**Background**

Hikers and campers want proper cutlery that travels in a pocket. We need a folding camping cutlery set with a fork, a spoon, a knife and a bottle opener, for outdoor shops and the gift trade. People cut with one hand and hold the food with the other, so knife and fork must work at the same time. Packed, the set is one item that hangs from a cord or small carabiner.

We are a mid-sized cutlery and pocket-tool firm with presses, heat treatment, grinding and finishing. Regular suppliers cover mouldings, castings, turned and headed parts, wire goods, coatings and packaging.

**Goals**

- 200,000 sets a year at a works cost of 4 euros or less.
- Folded: at most 130 x 45 x 35 mm, and 150 g.
- Each tool in use: at least 160 mm from handle end to tip.
- Cutting edge of at least 55 mm; spoon holding at least 4 ml.
- Each tool opens with at most 20 N, applied 40 mm from its pivot, even washed dry.
- Opens a standard 26 mm crown cap (32 mm across, 6 mm high, up to 2.5 N m) with at most 60 N by hand.

**Constraints**

- An open tool does not fold under 10 N sideways at its tip.
- The knife takes 40 N at the middle of its edge; fork and spoon take 20 N of food load at their tips.
- Folded, the set takes a 120 N grip across its width without harm to the edge, and does not come apart under a 50 N lengthwise pull.
- Folded, fingers cannot reach the knife's edge or point.
- It is washed by hand, rinsed in boiling water and packed wet. Food-contact rules apply.

**Design reasoning**

Positions are in millimetres from the tools' pivot: y runs along the handle and x across it, with the springs on the -x side.

**What the brief means in loads**

- Food: 20 N at a spoon tip 88 mm out bends the neck across its thickness.
- Cutting: 40 N at mid-edge, 53 mm out, is 2.1 N m on the open stop.
- Grip: 120 N on the folded bowl, 58 mm out, is 7 N m on the closed stop.
- Holding open: 10 N at 88 mm is 0.88 N m.

**1. One handle that becomes two**

Rigid tools 160 mm long do not fit a 130 mm packet, so they fold. Three tools on one handle would not let knife and fork work together. Three separate folding handles would each be about 6.8 mm thick; with the fork's arch and the bowl outside them, the stack reaches about 38 mm against 35.

I split one handle into a fork half and a knife-and-spoon half. Its stack is 12.15 mm thick. The fork arches over the front, the bowl lies behind with its hollow inward, and the flat knife lies between. The wide heads stay outside, so the handle is only 19 mm wide at the pivot. Their necks crank out through a cut in the scales and outer plain liners.

**2. The knife is the lock between the halves**

Two headed studs on the fork half enter keyholes in the other half and slide 4 mm. A separate button would need its own spring and seat, which the cost aim discourages. Instead the stud heads stand in the knife's layer, and the closed knife encloses the nearer head in a curved slot. The slot is an arc about the pivot, so a lengthwise pull does not turn the knife open.

At 50 N, acting 1.25 mm from the stud liner, the stud's 1.8 mm tail sees 50 x 1.25 / 0.57 = 110 MPa. With the knife open, a bent tongue in the stud liner holds the slide, at an estimated 15 N. The halves release toward the ring, so a thrust with the knife drives them home. The ring hangs on the fork half and moves out of the way.

**3. One slip joint, three times**

A liner lock on each tool would hold better, but needs three fitted lock faces, and a detent besides to hold each tool shut. I use a backspring whose nose drops behind a heel of the tang at each end of a 180 degree swing. It spares the detent but not the locks, as the opening force below shows. All tools share one tang outline and one spring, so one spring die makes 600,000 pieces a year.

The spring is 1.6 mm stainless 420. Its arm is 46 mm long and tapers; taken as 4.9 mm deep throughout, its depth at y = 28, it gives 3EI/L³ = about 97 N/mm. It is blanked 1.3 mm too far in, of which pin play takes 0.3. That leaves about 100 N at rest and, after 1.2 mm of lift, 220 N. The stress 25 mm from the nose is 220 x 25 / 6.0 = about 920 MPa, which calls for a hardened and tempered spring.

The nose has a gentle flank of about 20 degrees for the closed position and a steep one of about 45 degrees for the open one. Oiled, I estimate 0.8 N m to open and 1.1 N m to fold.

**4. Stops that spare the edge**

Closed, each tang lands on a stop pin 18.5 mm up the handle. The 120 N grip puts 120 x 58 / 18.5 = 376 N on it, and bends the 2.4 mm pin to about 225 MPa if the divider gives no help. Open, a shoulder bears on the spring's end, 7 mm from the pivot: 2.1 N m / 7 mm = 300 N, on about 1 mm².

**5. Tools from one sheet thickness**

All three are 1.5 mm stainless 420, which hardens for the edge and the necks. A neck 6.2 mm wide has a section modulus of 2.3 mm³. The spoon's worst case is 20 x 65 / 2.3 = 560 MPa, well inside hardened 420. Bevels of 6 degrees a side leave a thin edge. The cap lifter's hook and horn are on the knife's spine, so they need no extra piece.

**6. Plates, scales and pins**

- Two plain liners and the divider, 0.5 mm hard stainless 301: each is backed by a scale or lies between tools.
- Two mating liners, 0.7 mm: nothing backs their mating faces, and one includes the tongue.
- Scales, 2 mm aluminium 5052, anodised black. Steel would add about 34 g and break the mass limit. Moulded nylon may be cheaper, but its press seats would relax in boiling water.
- Pins have a shoulder that keeps 1.65 mm of height for each layer. Peening therefore cannot clamp the 1.5 mm tangs.
- Pivot pins are brass C260, which runs against stainless without galling and has no lead added. Spring pins and studs are stainless 304.

**7. Making 200,000 a year**

Laser cutting would need no dies, but its time is paid on every piece. Dies win at this volume.

- Fork and spoon: blank with trim stock, press, trim, harden, polish. The fork's slots are 2.7 mm wide with round roots.
- Knife: blank, harden, grind, polish, hone last.
- Springs: blank, harden, temper, tumble. Preload is in the outline, so nothing is set by hand.
- Plain liners and divider: blank from hard strip, with a die for each outline, and brush. The liners are pickled for the glue.
- Mating liners: progressive die, then countersink and polish. The tongue bends at six thicknesses because the strip is hard.
- Scales: blank, recess, round the edge, tumble matt, anodise.
- Pins and studs: cold headed from wire.
- Bought: a 10 mm split ring, made to order from 1.6 x 0.8 mm wire, and food-grade oil and glue.

**Assembly**

1. Peen both studs into the stud liner. Their tails face the fork and cannot be reached later.
2. Fork half: stand the short pins in a plain liner. Add the fork, its spring with the arm held back, and the stud liner. Peen the tails flush with the fork open.
3. Knife half: on the long pins stack a plain liner, spoon and spring, divider, knife and spring, and keyhole liner. Peen.
4. With fork and spoon open, glue the scales and press them over the knurled heads.
5. Wash and oil the joints.
6. Open the knife, hook the halves together, slide them home and close the knife. Wind in the ring.

**Check against the brief**

- Folded size: met. 108 mm over the lug, 115 with the ring pulled out; 39.5 wide; 30 thick.
- Mass: met, just under 130 g by volume.
- Tool length: met, 177 mm (knife) to 182 mm (spoon).
- Edge: met, 63 mm.
- Spoon: met. Half of π x 25 x 18 x 6.5 mm is 4.6 ml.
- Opening force: missed. Oiled it is about 20 N; washed dry I estimate 40 N. The nose also wears when dry, so the user must oil the joints. Half the spring force would give 20 N dry but hold only about 6 N at the tip, so each tool needs a lock that holds it open, and a spring of under half the force. The locks add cost, and the dry opening force and the hold when shut must be tested.
- Holding open: to be tested. 1.1 N m / 88 mm gives 12.5 N. With the weaker spring, the lock must bear the 10 N.
- Knife at 40 N: met, about 300 MPa on the open stop, where hardened 420 yields above 1,000 MPa.
- Food load: met, 560 MPa in the neck, of the same hardened steel.
- Grip: not shown at the stop pin. Its 225 MPa is above the 205 MPa or so at which annealed 304 yields, so the spring pins need harder drawn wire, whose strength must be settled before release. The load also bends the spoon's neck across its width to 120 x 35 / 9.6 = 440 MPa, which hardened 420 bears. The knife's edge lies about 1.5 mm from the far stud, or an estimated 0.4 mm with all play and scatter.
- 50 N pull: met between the halves, 110 MPa in the stud against about 205 MPa for annealed 304, and by estimate at the ring. A common 10 mm split ring of 1 x 0.8 mm wire is rated at only 2.4 kg, about 24 N, so a 50 N pull on it may open it. The wire is therefore 1.6 mm wide. Its strength goes with the width squared: 24 x 1.6² = about 61 N. The order asks for a rating of at least 5.1 kg, which is 50 N. The two turns together are 1.6 x 1.64 mm, 2.3 mm across the corners, and pass the lug's 2.8 mm hole.
- Crown cap: to be tested, as it rests on the same estimated hold. 2.5 N m over 119 mm from horn to mid-handle is 21 N. The joint is no lock, though, and the blade folds at about 25 N. That would shut the edge on the fingers, so the knife's lock must bear the full 60 N, 41.5 mm from the pivot: 2.5 N m. For a stubborn cap the knife stays closed, with fork and spoon swung out as the lever.
- Covered edge: met; the point lies 2 mm inside the outline. A neck cut in the divider, like that of the outer plain liners, would show about 14 mm of edge, 5.6 mm deep, beside the spoon's neck. With the spoon out and the knife closed, a fingertip could reach it. The divider therefore has the mating liners' waist, which covers the edge and leaves the cap lifter's throat free; that takes a second liner blank.
- Boiling water and food contact: to be tested, glue and brass included.
- Packed wet: to be tested. The knurled heads can break the anodising, and wet aluminium corrodes against stainless, so the glue must also seal the recesses.
- Cost: not costed. Every piece and step must be priced against the 4 euros before the dies are ordered. The shared spring and tang, the halves' lock without extra pieces and the stamped parts serve it.

To the buyer: the model that follows does not yet have the locks and weaker springs. They hold up its release, because the locks guard the fingers. Still to be worked out are a lock that fits each tool's 1.65 mm layer, the way a thumb frees it, the weaker spring's outline and the cost of both, and the strength of the spring pins' wire.

design.py (build123d, millimetres) builds the pieces and their assembly, and ends with product, the parts list, where each made piece names the folder of its shop programs. Its other words: bodies: what moves as one, the first standing still; joins: how the copies of a body hold; joints: a tree, each at 0 in the pose drawn; after: joints that move first; holds_by: the pair that keeps a setting, or hand, or load; flexible: thin and springy; stops: copies that meet at the end of a range; followers: pushed along until they touch; order: each copy with the way it comes from, and how far; show: about six seconds of the product at work; stands: false if it is held, hung or bolted down; slack: loose by nature, but captive; flexes: a piece that bends as the hinge; in_place: wound, tied or threaded where it sits; limbs: a latch, tab or flap that bends as part of its piece; yearly: how many are made in a year; spec: the ratings, loads, sizes and flows of such a product; turn: leaves its place by turning.

FILE: design.py
"""Folding camping cutlery: a fork half and a knife-and-spoon half, joined by two studs in keyholes."""
import math

from build123d import *

# The pivot is the origin of every plate. The handle runs along +y, the springs lie on its -x side.
# Outlines are lists of corners: (x, y, radius).

# Stock
TOOL_T = 1.5
SPRING_T = 1.6
LAYER = 1.65  # between liners, kept by the pins' shoulders: 0.15 of side play for a tang and 0.05 for a spring
LINER_T = 0.5  # hard-rolled strip, backed by a scale or a tool
MATE_T = 0.7  # the two mating liners have nothing behind them
SCALE_T = 2
SCALE_EDGE_R = 1
GLUE_T = 0.1  # bond line under the scales
HALF_GAP = 0.1  # between the mating faces

# Handle
SIDE = 9.5  # half the width at the pivot
TOP = 93.5
BACK = [(-14.6, 70, 52), (-SIDE, 28, 100)]
HANDLE = [(11, 73, 50), (9, TOP, 6.8), (-1.5, TOP, 6.8), *BACK, (-SIDE, -5.3, 8), (SIDE, -12.2, 3.8)]
NECK_CUT = [(SIDE, 20.5, 3.5), (-2.5, 23.8, 2), (-2.5, 34, 3), (5.5, 46, 15)]
WAIST = [(SIDE, 29, 25), (5.3, 44, 25)]  # in the divider and the stud and keyhole liners
LUG_AT, LUG_D, LUG_HOLE = (3.8, 95.1), 5, 2.8  # on the stud liner, so that the ring slides away with the fork half
SPLIT_RING_D = 10  # outer diameter
SPLIT_RING_WIRE = 1.6  # wire width, across the ring
SPLIT_RING_T = 0.8  # thickness of one turn
SPLIT_RING_THICK = 1.64  # thickness of both turns
SPLIT_RING_STEP = 40  # arc over which the wire steps across
RING_ANGLE, RING_IN_EYE = -32, (-0.3, 0.1)

# Shouldered pins. Each half has a third spring pin as its stop pin, on which the closed tools land
# Every pin stands 1.5 diameters of its head or more from the scales' edge
PIVOT, STOP_PIN, MID_PIN, TAIL_PIN = (0, 0), (-2.5, 18.5), (-6.5, 46), (-0.9, 84)
SPRING_PINS = [MID_PIN, TAIL_PIN, STOP_PIN]
PIVOT_HOLE, PIN_HOLE = 3, 2.5
PIN_PLAY = 0.1  # every shank is this much under its hole, and so is a tail until it is peened
HOLES = [(PIVOT, PIVOT_HOLE), *[(at, PIN_HOLE) for at in SPRING_PINS]]
PIVOT_TAIL, PIN_TAIL = 2.3, 1.8  # holes in the mating liners, for the tails of pins and studs
TAIL_HOLES = [(PIVOT, PIVOT_TAIL), *[(at, PIN_TAIL) for at in SPRING_PINS]]
SINK = 0.45  # depth of their 90 degree countersinks
PIVOT_HEAD, PIN_HEAD, HEAD_H, HEAD_R = 4.2, 3.4, 1.2, 0.3  # the heads' rims are knurled
RECESS_TIGHT, RECESS_DEPTH = 0.1, HEAD_H - GLUE_T  # a scale is pressed down over four heads, which set its bond line
RECESSES = [([PIVOT], PIVOT_HEAD - RECESS_TIGHT), (SPRING_PINS, PIN_HEAD - RECESS_TIGHT)]
SHORT_GRIP = LINER_T + LAYER  # head to shoulder
LONG_GRIP = 2 * SHORT_GRIP
SHORT_PIVOT_PIN, LONG_PIVOT_PIN = [(PIVOT_HEAD, HEAD_H, PIVOT_HOLE - PIN_PLAY, grip, PIVOT_TAIL) for grip in (SHORT_GRIP, LONG_GRIP)]
SHORT_SPRING_PIN, LONG_SPRING_PIN = [(PIN_HEAD, HEAD_H, PIN_HOLE - PIN_PLAY, grip, PIN_TAIL) for grip in (SHORT_GRIP, LONG_GRIP)]

# Studs and keyholes. The fork half comes off toward the ring, so a thrust with the knife drives the studs home
LOCK_STUD, FAR_STUD = (1, 11.5), (-4, 64)
STUDS = [LOCK_STUD, FAR_STUD]
STUD_HEAD_D, STUD_HEAD_H, STUD_NECK_D = 4, 0.9, 2.5
STUD_NECK_H = MATE_T + HALF_GAP
STUD = (STUD_HEAD_D, STUD_HEAD_H, STUD_NECK_D, STUD_NECK_H, PIN_TAIL)
KEY_SLOT, KEY_EYE, SLIDE = 2.7, 4.5, 4
LOCK_SLOT, LOCK_ARC = 4.6, 45  # width and degrees of the knife's slot round the lock stud's head

# Detent of the slide: a tongue in the stud liner, whose knee presses on the far edge of a window in the keyhole liner.
# Its 12 N draw the slide home and hold the studs' heads tight; about 15 N along the handle release it
TONGUE_X, TONGUE_W, TONGUE_ROOT, TONGUE_FLAT = 2.75, 5.5, 60, 12
TONGUE_SLOT, TONGUE_CUT = 1.2, 21  # width and length of the U round it
TONGUE_FREE = 2  # degrees that it is set down at its root; fitted, it is pressed back level
KNEE_R = 4.2  # inside: hard strip bends at six thicknesses
KNEE_DOWN, KNEE_UP, KNEE_TIP = 17, 50, 1  # degrees of its two bends, and the straight at its end
KNEE_DEPTH = 0.6  # into the window
KNEE_SPAN, KNEE_SLOPE = 2 * KNEE_R + MATE_T, math.radians(KNEE_DOWN)
KNEE_LEG = (HALF_GAP + KNEE_DEPTH - KNEE_SPAN * (1 - math.cos(KNEE_SLOPE))) / math.sin(KNEE_SLOPE)  # the straight between the bends
KNEE_Y = TONGUE_ROOT + TONGUE_FLAT + KNEE_SPAN * math.sin(KNEE_SLOPE) + KNEE_LEG * math.cos(KNEE_SLOPE)
WINDOW_END = KNEE_Y + math.sqrt(KNEE_DEPTH * (KNEE_SPAN + MATE_T - KNEE_DEPTH))
WINDOW_W, WINDOW_L = 7, 6

# Slip joint: a nose on the spring rides over the tang's round end and drops behind a heel at each end of the swing.
# It never bottoms, so it wedges the open tool against the spring's end and the closed one against the stop pin.
# Oiled, a tool opens at 0.8 N m and folds at 1.1 to 1.2 N m, enough for the open knife to lift a crown cap
CAM_R, HEEL_R = 6, 0.8
LIFT = 1.2  # of the nose, on the round end
FLAT = 4.2  # pivot to the tang's flats, which clear the nose
SHOULDER = 4  # pivot to the open stop
TRIM_PLAY = 0.05  # room at each stop for a trimmed tang; the nose takes it up
SPRING_END = TRIM_PLAY - SHOULDER
KICK_X = STOP_PIN[0] + (PIN_HOLE - PIN_PLAY) / 2 + TRIM_PLAY  # the closed stop
PRELOAD = 1.3  # the nose is blanked this much further in than it sits; the pins' play takes 0.3 of it
CORNER_R = 0.8
SWING = 180
KICK = [(KICK_X, STOP_PIN[1] + 1.8, 1), (KICK_X, 7, 3)]
HEELS = [(-FLAT, 0.2, 3), (-8.5, -7, 0), (8, -7, 0), (8, -2.95, 0), (FLAT, -0.1, CORNER_R)]  # the round end is cut from this
TANG = [*KICK, (-FLAT, 4, 3), *HEELS, (FLAT, SHOULDER, CORNER_R), (SIDE, SHOULDER, CORNER_R)]
NOSE = [(-6.2, SPRING_END, 0.6), (-4.65, 0.3, 1), (-6.2, 1.75, CORNER_R)]  # a gentle flank holds the tool shut, a steep one holds it open
SPRING_ARM, SPRING_BELLY, SPRING_POCKET = -4.6, -2.7, -7  # its inner edge: along the arm, at the middle pin, beside the far stud
SPRING_STEP = FAR_STUD[1] + SLIDE + STUD_HEAD_D / 2 + 0.1  # stops the far stud under its keyhole's eye
SPRING = [*NOSE, (SPRING_ARM, 28, 40), (SPRING_BELLY, 47, 15), (SPRING_POCKET, 59, 25), (SPRING_POCKET, SPRING_STEP, 2), (SPRING_BELLY, SPRING_STEP, CORNER_R),
          (SPRING_BELLY, 72.5, 2), (SPRING_POCKET, 76.7, 2.5), (5.1, 83.7, 3.3), (-3.4, 90, 3.5), *BACK, (-SIDE, -1.5, 5), (-7.7, SPRING_END, CORNER_R)]

# Knife
EDGE_X, HEEL_Y = -0.5, 22.5  # the bevels start past the kick
EDGE = [(7.8, 84.3, 0.5), (EDGE_X, 74, 26), (EDGE_X, HEEL_Y - 1, 1)]  # tip, belly, heel
# Each side: (height over the blade's middle at the blank's rim, degrees). The honed bevels cross 0.15 inside the rim, in a sharp edge
WEDGE, HONE = (0.15, 6), (-0.05, 18)
# Hook, throat and horn of the cap lifter take a 26 mm crown cap, 32 across and 6 high
SPINE = [(SIDE, 29, 70), (19.2, 56.3, 6), (15.8, 62.8, 0.9), (15.8, 54.4, 4.2), (7.2, 54.4, 4.2), (7.2, 68, 10), (13.9, 77.5, 1.2)]

# Fork and spoon: half a plan about the head's own axis, and a side view of the sheet's middle as (y, z, radius)
NECK = 3.1  # half width
CRANK_Y = 23.3  # the tang is flat up to here
TAPER_OUT, NECK_OUT = (SIDE, 9, 10), (NECK, 17, 20)  # from the tang's shoulder into the neck
NECK_IN = (-NECK, 22, 1.5)  # and from the neck back to the kick
FORK_AXIS = Pos(4.6, 0) * Rot(0, 0, 1.3)
FORK_SHOULDER = [(NECK, 32, 9), (12.6, 43.2, 14)]
FORK_TIP, TINES, TINE_PITCH, TINE_TIP, SLOT_W, SLOT_ROOT = 86.2, 4, 6.5, 1.6, 2.7, 53.7
FORK_SIDE = [(CRANK_Y, 0, 0), (25.6, 0, 7), (38, 8, 25), (62, 13.5, 70), (90, 6, 0)]
FORK_CROWN_R = 150
POINT_Z, POINT_ANGLE = 6.7, 20  # the backs of the tines are ground down to their points
SPOON_AXIS = Pos(5.1, 0) * Rot(0, 0, -2.5)
BOWL = [(NECK, 29), (4.6, 33), (9.6, 36.8), (14.9, 43.2), (19, 58), (16.8, 71.1), (12.4, 79.2), (6.4, 86.3), (0, 88.3)]
BOWL_DEPTH, BOWL_R, BOWL_GAP = 8, 29, 1.3  # depth, radius across, and room under the scale
BOWL_HEEL = 34.8  # the rim is level from here on
SPOON_SIDE = [(CRANK_Y, 0, 0), (25, 0, 6), (52.4, -16.1, 49), (94, -3.4, 0)]
FORM_HALF = 22  # half width of the pressed form
FORM_BLEND = 9  # length over which the flat neck takes its curve across

# Height of each layer's underside, from the bottom of the bowl
Z_BACK_SCALE = BOWL_DEPTH + BOWL_GAP
Z_BACK_LINER = Z_BACK_SCALE + SCALE_T + GLUE_T
Z_SPOON = Z_BACK_LINER + LINER_T
Z_DIVIDER = Z_SPOON + LAYER
Z_KNIFE = Z_DIVIDER + LINER_T
Z_KEY_LINER = Z_KNIFE + LAYER
Z_STUD_LINER = Z_KEY_LINER + STUD_NECK_H
Z_FORK = Z_STUD_LINER + MATE_T
Z_FRONT_LINER = Z_FORK + LAYER
Z_FRONT_HEADS = Z_FRONT_LINER + LINER_T
MID = LAYER / 2  # tools and springs are centred in their layer
RIM = BOWL_DEPTH - Z_SPOON - MID  # the bowl's rim, from the middle of its tang
RIM_TRIM = [(CRANK_Y, 2 * TOOL_T, 0), (BOWL_HEEL, RIM, 4), (TOP, RIM, 0), (TOP, 2 * TOOL_T, 0)]


def rounded(corners, close=True):
    """A line through corners, each with its radius."""
    radii = [c[2] for c in (corners if close else corners[1:-1])]
    with BuildLine() as line:
        FilletPolyline(*[c[:2] for c in corners], radius=radii, close=close)
    return line.wire()


def shape(corners):
    with BuildSketch() as sketch:
        make_face(rounded(corners).edges())
    return sketch.sketch


def placed(location, corner):
    x, y, _ = (location * Pos(*corner[:2])).position
    return x, y, corner[2]


def plain_liner(cut):
    with BuildPart() as liner:
        with BuildSketch():
            add(shape(HANDLE + cut))
            for at, d in HOLES:
                with Locations(at):
                    Circle(d / 2, mode=Mode.SUBTRACT)
        extrude(amount=LINER_T)
    return liner.part


def make_liner():
    """Under each scale."""
    return plain_liner(NECK_CUT)


def make_divider():
    """Between knife and spoon. Its waist covers the closed knife's edge, which a neck cut would bare."""
    return plain_liner(WAIST)


def tongue_cut(length):
    """The U that frees the detent's tongue, round a tongue of this length."""
    r, inner = TONGUE_SLOT / 2, TONGUE_W / 2
    half = [(inner, length, 0), (inner, -r, r), (inner + TONGUE_SLOT, -r, r), (inner + TONGUE_SLOT, TONGUE_CUT, CORNER_R)]
    return Pos(TONGUE_X, TONGUE_ROOT) * shape([(-x, y, r) for x, y, r in half] + half[::-1])


def stud_liner_plan():
    with BuildSketch() as plan:
        add(shape(HANDLE + WAIST))
        with Locations(LUG_AT):
            Circle(LUG_D / 2)
        fillet(plan.vertices().filter_by(lambda v: abs(math.dist((v.X, v.Y), LUG_AT) - LUG_D / 2) < 0.01 and v.Y < TOP), CORNER_R)
    return plan.sketch


def make_stud_liner():
    with BuildPart() as liner:
        with BuildSketch():
            add(stud_liner_plan())
            add(tongue_cut(TONGUE_FLAT), mode=Mode.SUBTRACT)
            with Locations(LUG_AT):
                Circle(LUG_HOLE / 2, mode=Mode.SUBTRACT)
        extrude(amount=MATE_T)
        with BuildLine(mode=Mode.PRIVATE) as knee:  # seen from the side
            start = Vector(TONGUE_ROOT + TONGUE_FLAT, MATE_T / 2)
            line = Line(start - (1, 0), start)
            for angle, straight in ((-KNEE_DOWN, KNEE_LEG), (KNEE_UP, KNEE_TIP)):
                arc = JernArc(line @ 1, line % 1, KNEE_R + MATE_T / 2, angle)
                line = Line(arc @ 1, arc @ 1 + arc % 1 * straight)
        with BuildSketch(Plane.XZ.offset(1 - start.X)):
            with Locations((TONGUE_X, MATE_T / 2)):
                Rectangle(TONGUE_W, MATE_T)
        sweep(path=Plane.YZ.offset(TONGUE_X) * knee.wire())
        for at, d in TAIL_HOLES:
            with Locations(Location(at, (180, 0, 0))):
                CounterSinkHole(d / 2, d / 2 + SINK, counter_sink_angle=90)
        with Locations(*[(*at, MATE_T) for at in STUDS]):
            CounterSinkHole(PIN_TAIL / 2, PIN_TAIL / 2 + SINK, counter_sink_angle=90)
    return liner.part


def detent_window():
    return Pos(TONGUE_X, WINDOW_END - WINDOW_L / 2) * RectangleRounded(WINDOW_W, WINDOW_L, MATE_T / 2, mode=Mode.PRIVATE)


def make_keyhole_liner():
    with BuildPart() as liner:
        with BuildSketch():
            add(shape(HANDLE + WAIST))
            add(detent_window(), mode=Mode.SUBTRACT)
            for x, y in STUDS:
                with Locations((x, y + SLIDE / 2)):
                    SlotCenterToCenter(SLIDE, KEY_SLOT, rotation=90, mode=Mode.SUBTRACT)
                with Locations((x, y + SLIDE)):
                    Circle(KEY_EYE / 2, mode=Mode.SUBTRACT)
        extrude(amount=MATE_T)
        for at, d in TAIL_HOLES:
            with Locations((*at, MATE_T)):
                CounterSinkHole(d / 2, d / 2 + SINK, counter_sink_angle=90)
    return liner.part


def make_front_scale():
    with BuildPart() as plate:
        extrude(shape(HANDLE + NECK_CUT), amount=SCALE_T, dir=(0, 0, 1))
        fillet(plate.edges().group_by(Axis.Z)[-1], SCALE_EDGE_R)
        with BuildSketch():  # over the pins' heads
            for places, d in RECESSES:
                with Locations(*places):
                    Circle(d / 2)
        extrude(amount=RECESS_DEPTH, mode=Mode.SUBTRACT)
    return plate.part


def make_back_scale():
    return mirror(make_front_scale(), Plane.XY)


def make_backspring():
    """A leaf spring over two pins, as blanked: its arm leans PRELOAD into the tang. About 100 N/mm; 100 N at rest, 220 N and 950 MPa at full lift."""
    lean = Pos(*MID_PIN) * Rot(0, 0, math.degrees(PRELOAD / MID_PIN[1])) * Pos(*MID_PIN).inverse()
    with BuildPart() as spring:
        with BuildSketch():
            add(shape([placed(lean, corner) if corner[1] < MID_PIN[1] else corner for corner in SPRING]))
            with Locations(MID_PIN, TAIL_PIN):
                Circle(PIN_HOLE / 2, mode=Mode.SUBTRACT)
        extrude(amount=SPRING_T / 2, both=True)
    return spring.part


def tool_plan(corners):
    """The tang that all three tools share, running on into corners."""
    with BuildSketch() as beyond:
        Rectangle(2 * SIDE, SIDE, align=(Align.CENTER, Align.MAX))
        Circle(CAM_R, mode=Mode.SUBTRACT)
    with BuildSketch() as plan:
        add(shape(TANG + corners))
        add(beyond.sketch, mode=Mode.SUBTRACT)
        fillet(plan.vertices().filter_by(lambda v: v.Y < 0 and abs(math.hypot(v.X, v.Y) - CAM_R) < 0.01), HEEL_R)
        Circle(PIVOT_HOLE / 2, mode=Mode.SUBTRACT)
    return plan.sketch


def knife_plan():
    lock_r = math.hypot(*LOCK_STUD)
    lock_angle = math.degrees(math.atan2(LOCK_STUD[1], LOCK_STUD[0]))
    with BuildSketch() as plan:
        add(tool_plan(SPINE + EDGE))
        with BuildLine(mode=Mode.PRIVATE) as lock:  # the slot that closes over the lock stud
            CenterArc(PIVOT, lock_r, lock_angle, LOCK_ARC)
        SlotArc(lock.edge(), LOCK_SLOT, mode=Mode.SUBTRACT)
        fillet(plan.vertices().filter_by(lambda v: v.X < 0 and abs(abs(math.hypot(v.X, v.Y) - lock_r) - LOCK_SLOT / 2) < 0.01), CORNER_R)  # its two lips
    return plan.sketch


def edge_path():
    """The line of the cutting edge, from beyond the tip to the heel."""
    (x, y, _), (belly_x, belly_y, _) = EDGE[:2]
    return rounded([(2 * x - belly_x, 2 * y - belly_y, 0), EDGE[1], (EDGE_X, HEEL_Y, 0)], close=False)


def make_knife():
    with BuildPart() as knife:
        extrude(knife_plan(), amount=TOOL_T / 2, both=True)
        for height, angle in (WEDGE, HONE):
            slope = math.tan(math.radians(angle))
            for side in (1, -1):
                with BuildSketch(Plane(origin=(EDGE_X, HEEL_Y), x_dir=(1, 0, 0), z_dir=(0, -side, 0))):
                    Polygon((-0.2, height - 0.2 * slope), ((TOOL_T - height) / slope, TOOL_T), (-0.2, TOOL_T), align=None)
                sweep(path=edge_path(), mode=Mode.SUBTRACT)
    return knife.part


def pressed_form(side, cross_r, stations=36):
    """Sheet about x = 0: flat along the tang, then following side, and curved across to cross_r."""
    path = Plane.YZ * rounded(side, close=False)
    with BuildPart() as form:
        for k in range(stations + 1):
            share = (k / stations) ** 1.5
            blend = min(share * path.length / FORM_BLEND, 1)
            bow = math.asin(FORM_HALF / cross_r) * blend ** 2 * (3 - 2 * blend)
            with BuildSketch(Plane(path @ share, x_dir=(1, 0, 0), z_dir=-(path % share))):
                with BuildLine():
                    arcs = []
                    for h in (-TOOL_T / 2, TOOL_T / 2):
                        x, z = FORM_HALF - h * math.sin(bow), FORM_HALF * math.tan(bow / 2) + h * math.cos(bow)
                        arcs.append(Bezier((-x, z), (0, z - x * math.tan(bow)), (x, z), weights=[1, math.cos(bow), 1]))
                    for end in (0, 1):
                        Line(arcs[0] @ end, arcs[1] @ end)
                make_face()
        loft()
        with Locations((0, CRANK_Y)):
            Box(2 * FORM_HALF, CRANK_Y + 2 * CAM_R, TOOL_T, align=(Align.CENTER, Align.MAX, Align.CENTER))
    return form.part


def utensil_plan(axis, half):
    """The tang, tapering into a neck that runs along axis into the corners of half and their mirror image."""
    head = [NECK_OUT, *half, *[(-x, y, r) for x, y, r in half[::-1]], NECK_IN]
    return tool_plan([TAPER_OUT, *[placed(axis, corner) for corner in head]])


def fork_plan():
    half = list(FORK_SHOULDER)
    for k in range(TINES // 2):
        x = ((TINES - 1) / 2 - k) * TINE_PITCH
        half += [(x + side * TINE_TIP / 2, FORK_TIP, CORNER_R) for side in (1, -1)]
        half += [(x - TINE_PITCH / 2 + side * SLOT_W / 2, SLOT_ROOT, SLOT_W / 2) for side in (1, -1)]
    return utensil_plan(FORK_AXIS, half[:-1])


def make_fork():
    with BuildPart() as fork:
        add(FORK_AXIS * pressed_form(FORK_SIDE, -FORK_CROWN_R))
        extrude(fork_plan(), amount=20, both=True, mode=Mode.INTERSECT)
        split(bisect_by=Plane(FORK_AXIS * Pos(0, FORK_TIP, POINT_Z) * Rot(-POINT_ANGLE, 0, 0)), keep=Keep.BOTTOM)
    return fork.part


def spoon_plan():
    with BuildSketch() as bowl:
        with BuildLine():
            Spline(*BOWL, tangents=[(0, 1), (-1, 0)], tangent_scalars=(1, 1))
            Line(BOWL[0], (0, BOWL[0][1]))
            mirror(about=Plane.YZ)
        make_face()
    with BuildSketch() as plan:
        add([utensil_plan(SPOON_AXIS, [(*BOWL[0], 0)]), SPOON_AXIS * bowl.sketch])
    return plan.sketch


def make_spoon():
    with BuildPart() as spoon:
        add(SPOON_AXIS * pressed_form(SPOON_SIDE, BOWL_R))
        extrude(spoon_plan(), amount=20, both=True, mode=Mode.INTERSECT)
        with BuildSketch(Plane(SPOON_AXIS * Plane.YZ.location)):  # the rim is trimmed level
            add(shape(RIM_TRIM))
        extrude(amount=FORM_HALF, both=True, mode=Mode.SUBTRACT)
    return spoon.part


def rivet(head_d, head_h, shank, grip, tail):
    """As set: the head lies below z = 0, the shoulder at z = grip bears a mating liner, and the tail is peened flush into its countersink."""
    end = grip + MATE_T
    with BuildPart() as part:
        with BuildSketch(Plane.XZ):
            add(shape([(0, -head_h, 0), (head_d / 2, -head_h, HEAD_R), (head_d / 2, 0, 0), (shank / 2, 0, 0), (shank / 2, grip, 0),
                       (tail / 2, grip, 0), (tail / 2, end - SINK, 0), (tail / 2 + SINK, end, 0), (0, end, 0)]))
        revolve(axis=Axis.Z)
    return part.part


def make_short_pivot_pin():
    return rivet(*SHORT_PIVOT_PIN)


def make_long_pivot_pin():
    return rivet(*LONG_PIVOT_PIN)


def make_short_spring_pin():
    return rivet(*SHORT_SPRING_PIN)


def make_long_spring_pin():
    return rivet(*LONG_SPRING_PIN)

def make_stud():
    return rivet(*STUD)


def make_split_ring_ring():
    mean = (SPLIT_RING_D - SPLIT_RING_WIRE) / 2
    with BuildPart() as ring:
        for turn, start in ((0, SPLIT_RING_STEP / 2 + 2), (1, SPLIT_RING_STEP / 2)):
            with BuildSketch(Plane.XZ.rotated((0, 0, start))):
                with Locations((mean, SPLIT_RING_T / 2 + turn * (SPLIT_RING_THICK - SPLIT_RING_T))):
                    RectangleRounded(SPLIT_RING_WIRE, SPLIT_RING_T, 0.3 * SPLIT_RING_T)
            revolve(axis=Axis.Z, revolution_arc=358 - SPLIT_RING_STEP)
        for k in range(7):  # the wire steps from the lower turn up to the upper one
            rise = (k / 6) ** 2 * (3 - k / 3)
            with BuildSketch(Plane.XZ.rotated((0, 0, (k / 6 - 0.5) * SPLIT_RING_STEP))):
                with Locations((mean, SPLIT_RING_T / 2 + rise * (SPLIT_RING_THICK - SPLIT_RING_T))):
                    RectangleRounded(SPLIT_RING_WIRE, SPLIT_RING_T, 0.3 * SPLIT_RING_T)
        loft()
    return ring.part

if __name__ == "__main__":
    liner, backspring, stud = make_liner(), make_backspring(), make_stud()
    short_pin, long_pin = make_short_spring_pin(), make_long_spring_pin()
    in_lug = (Pos(*LUG_AT, Z_STUD_LINER + MATE_T / 2) * Rot(0, 0, RING_ANGLE) * Pos(*RING_IN_EYE)
              * Pos((SPLIT_RING_D - SPLIT_RING_WIRE) / 2, SPLIT_RING_THICK / 2) * Rot(90, 0, 0))
    assembly = Compound(children=[
        Pos(0, 0, Z_BACK_LINER - GLUE_T) * make_back_scale(),  # Back scale-1
        Pos(0, 0, Z_BACK_LINER) * liner,  # Liner-1
        Pos(0, 0, Z_SPOON + MID) * backspring,  # Backspring-1
        Pos(0, 0, Z_SPOON + MID) * make_spoon(),  # Spoon-1
        Pos(0, 0, Z_DIVIDER) * make_divider(),  # Divider-1
        Pos(0, 0, Z_KNIFE + MID) * backspring,  # Backspring-2
        Pos(0, 0, Z_KNIFE + MID) * make_knife(),  # Knife-1
        Pos(0, 0, Z_KEY_LINER) * make_keyhole_liner(),  # Keyhole liner-1
        Pos(*PIVOT, Z_BACK_LINER) * make_long_pivot_pin(),  # Long pivot pin-1
        *[Pos(*at, Z_BACK_LINER) * long_pin for at in SPRING_PINS],  # Long spring pin
        in_lug * make_split_ring_ring(),  # Split ring-1
        Pos(0, 0, Z_STUD_LINER) * make_stud_liner(),  # Stud liner-1
        *[Pos(*at, Z_KEY_LINER) * stud for at in STUDS],  # Stud
        Pos(0, 0, Z_FORK + MID) * backspring,  # Backspring-3
        Pos(0, 0, Z_FORK + MID) * make_fork(),  # Fork-1
        Pos(0, 0, Z_FRONT_LINER) * liner,  # Liner-2
        Location((*PIVOT, Z_FRONT_HEADS), (180, 0, 0)) * make_short_pivot_pin(),  # Short pivot pin-1
        *[Location((*at, Z_FRONT_HEADS), (180, 0, 0)) * short_pin for at in SPRING_PINS],  # Short spring pin
        Pos(0, 0, Z_FRONT_HEADS + GLUE_T) * make_front_scale(),  # Front scale-1
    ])

UP, DOWN = [0, 0, 1], [0, 0, -1]
SPRING_BEND = math.degrees((PRELOAD + LIFT + 0.1) / MID_PIN[1])
TONGUE_BEND = math.degrees((KNEE_DEPTH + HALF_GAP) / (KNEE_Y - TONGUE_ROOT))
HALF_OPEN = {"at": [*PIVOT, 0], "axis": DOWN, "angle": 90}
LONG_PINS = ["Long pivot pin-1", "Long spring pin-1", "Long spring pin-2", "Long spring pin-3"]
SHORT_PINS = ["Short pivot pin-1", "Short spring pin-1", "Short spring pin-2", "Short spring pin-3"]
TOOLS = [("spoon", "Spoon-1", "Backspring-1", Z_SPOON, "knife half"), ("knife", "Knife-1", "Backspring-2", Z_KNIFE, "knife half"), ("fork", "Fork-1", "Backspring-3", Z_FORK, "fork half")]


def made(name, material, finish, **more):
    return {name: {"folder": name.lower().replace(" ", "_"), "material": material, "finish": finish, **more}}


product = {
    "name": "Folding camping cutlery",
    "yearly": 200000,
    "pieces": {
        **made("Fork", "stainless steel 420", "polished stainless steel"),
        **made("Spoon", "stainless steel 420", "polished stainless steel"),
        **made("Knife", "stainless steel 420", "polished stainless steel"),
        **made("Backspring", "stainless steel 420", "stainless steel"),
        **made("Liner", "stainless spring steel 301", "stainless steel"),
        **made("Divider", "stainless spring steel 301", "stainless steel"),
        **made("Stud liner", "stainless spring steel 301", "stainless steel"),
        **made("Keyhole liner", "stainless spring steel 301", "stainless steel"),
        **made("Front scale", "aluminium 5052-H32", "black anodised"),
        **made("Back scale", "aluminium 5052-H32", "black anodised"),
        **made("Short pivot pin", "brass C260", "brass", set=True),
        **made("Long pivot pin", "brass C260", "brass", set=True),
        **made("Short spring pin", "stainless steel 304", "stainless steel", set=True),
        **made("Long spring pin", "stainless steel 304", "stainless steel", set=True),
        **made("Stud", "stainless steel 304", "stainless steel", set=True),
        "Split ring": {"bought": "split ring 10 to order, inside 6.8, wire 1.6 x 0.8, rated 5.1 kg or more", "material": "stainless spring steel 301", "finish": "stainless steel", "grams": 0.48, "flexible": True},
    },
    "bodies": {
        "knife half": ["Keyhole liner-1"],
        "fork half": ["Stud liner-1", "Stud-1", "Stud-2", "Liner-2", "Front scale-1", *SHORT_PINS],
        **{tool: [copy] for tool, copy, *_ in TOOLS},
        **{f"{tool} spring": [spring] for tool, _, spring, *_ in TOOLS},
        "ring": ["Split ring-1"],
    },
    "joins": [
        *[[pin, "Keyhole liner-1", "stake"] for pin in LONG_PINS],
        *[[pin, "Stud liner-1", "stake"] for pin in SHORT_PINS + ["Stud-1", "Stud-2"]],
        *[["Back scale-1", pin, "press"] for pin in LONG_PINS],
        *[["Front scale-1", pin, "press"] for pin in SHORT_PINS],
        ["Back scale-1", "Liner-1", "glue"],  # an elastic glue seals both scales to their liners
        ["Front scale-1", "Liner-2", "glue"],
    ],
    "joints": [
        # The closed knife locks this slide, and with the knife open the detent holds it.
        # At its far end the studs stand in the keyholes' eyes, and the halves part
        {"name": "release", "type": "slide", "on": "knife half", "moves": "fork half", "at": [*LOCK_STUD, Z_STUD_LINER], "axis": [0, 1, 0], "range": [0, SLIDE],
         "after": {"knife": SWING}, "holds_by": ["detent", "Keyhole liner-1"]},
        *[{"name": tool, "type": "hinge", "on": half, "moves": tool, "at": [*PIVOT, z + MID], "axis": DOWN, "range": [0, SWING], "holds_by": [spring, copy]}
          for tool, copy, spring, z, half in TOOLS],
        *[{"name": f"{tool} spring", "type": "hinge", "on": half, "moves": f"{tool} spring", "at": [*MID_PIN, z + MID], "axis": DOWN, "range": [0, SPRING_BEND], "flexes": spring}
          for tool, _, spring, z, half in TOOLS],
        {"name": "ring", "type": "ball", "on": "fork half", "moves": "ring", "at": [*LUG_AT, Z_STUD_LINER + MATE_T / 2], "axis": UP, "slack": True},
    ],
    "limbs": [{"name": "detent", "of": "Stud liner-1", "at": [TONGUE_X, TONGUE_ROOT, Z_STUD_LINER + MATE_T / 2], "axis": [1, 0, 0], "range": [0, TONGUE_BEND],
               "box": [[TONGUE_X - TONGUE_W / 2 - 0.2, TONGUE_ROOT, -1], [TONGUE_X + TONGUE_W / 2 + 0.2, TONGUE_ROOT + TONGUE_CUT - 0.2, 2]]}],
    "followers": [
        *[{"joint": f"{tool} spring", "between": [spring, copy], "toward": -1} for tool, copy, spring, *_ in TOOLS],
        {"joint": "detent", "between": ["detent", "Keyhole liner-1"], "toward": -1},
    ],
    "stops": [
        {"joint": "spoon", "at": 0, "between": ["Spoon-1", LONG_PINS[-1]]},
        {"joint": "knife", "at": 0, "between": ["Knife-1", LONG_PINS[-1]]},
        {"joint": "fork", "at": 0, "between": ["Fork-1", SHORT_PINS[-1]]},
        *[{"joint": tool, "at": SWING, "between": [copy, spring]} for tool, copy, spring, *_ in TOOLS],
        {"joint": "release", "at": 0, "between": ["Stud-1", "Keyhole liner-1"]},
        {"joint": "release", "at": SLIDE, "between": ["Stud-2", "Backspring-2"]},
    ],
    # Each half is stacked on its four pins. A tool drops on to its pivot unloaded; its spring follows, with the arm held back by the fixture.
    "order": [
        {"put": ["Liner-1"]},
        {"put": LONG_PINS, "from": DOWN, "travel": 10},
        {"put": ["Spoon-1"], "turn": HALF_OPEN, "from": UP, "travel": 20},
        *[{"put": [copy], "from": UP, "travel": 10} for copy in ("Backspring-1", "Divider-1", "Knife-1", "Backspring-2", "Keyhole liner-1")],
        {"put": ["Back scale-1"], "path": [[0, 0, -HEAD_H], [-40, 0, 0]]},
        {"group": "stud plate", "steps": [{"put": ["Stud liner-1"]}, {"put": ["Stud-1", "Stud-2"], "from": DOWN, "travel": 5}]},
        {"group": "fork half", "steps": [
            {"put": ["Liner-2"]},
            {"put": SHORT_PINS, "from": UP, "travel": 10},
            {"put": ["Fork-1"], "turn": HALF_OPEN, "from": DOWN, "travel": 20},
            {"put": ["Backspring-3"], "from": DOWN, "travel": 10},
            {"put": ["@stud plate"], "from": DOWN, "travel": 10},
            {"put": ["Front scale-1"], "path": [[0, 0, HEAD_H], [-40, 0, 0]]},
        ]},
        {"put": ["@fork half"], "path": [[0, SLIDE, 0], [0, 0, 15]]},  # the knife is open for this step, and is closed after it
        {"put": ["Split ring-1"], "in_place": "threaded"},
    ],
    "show": [
        {"move": {"fork": SWING}, "seconds": 1.2},
        {"move": {"fork": 0, "spoon": SWING}, "seconds": 1.4},
        {"move": {"spoon": 0, "knife": SWING}, "seconds": 1.4},
        {"move": {"release": SLIDE}, "seconds": 0.6},
        {"move": {"release": 0}, "seconds": 0.5},
        {"move": {"knife": 0}, "seconds": 1.1},
    ],
    "stands": False,
    # Loads: a pull on the halves, a cut against the open stop, a grip on the folded hook and bowl, and food on fork and spoon
    "spec": {"size": [39, 108, None], "grams": 128,
             "loads": [{"joint": "release", "newtons": 50}, {"joint": "knife", "newtons": 40},
                       {"on": "Knife-1", "newtons": 100, "way": [-1, 0, 0], "at": [18.5, 56, Z_KNIFE + MID]},
                       {"on": "Spoon-1", "newtons": 120, "way": [-1, 0, 0], "at": [26.5, 58, BOWL_DEPTH]},
                       {"on": "Fork-1", "newtons": 20, "way": UP}, {"on": "Spoon-1", "newtons": 20, "way": DOWN}]},
}
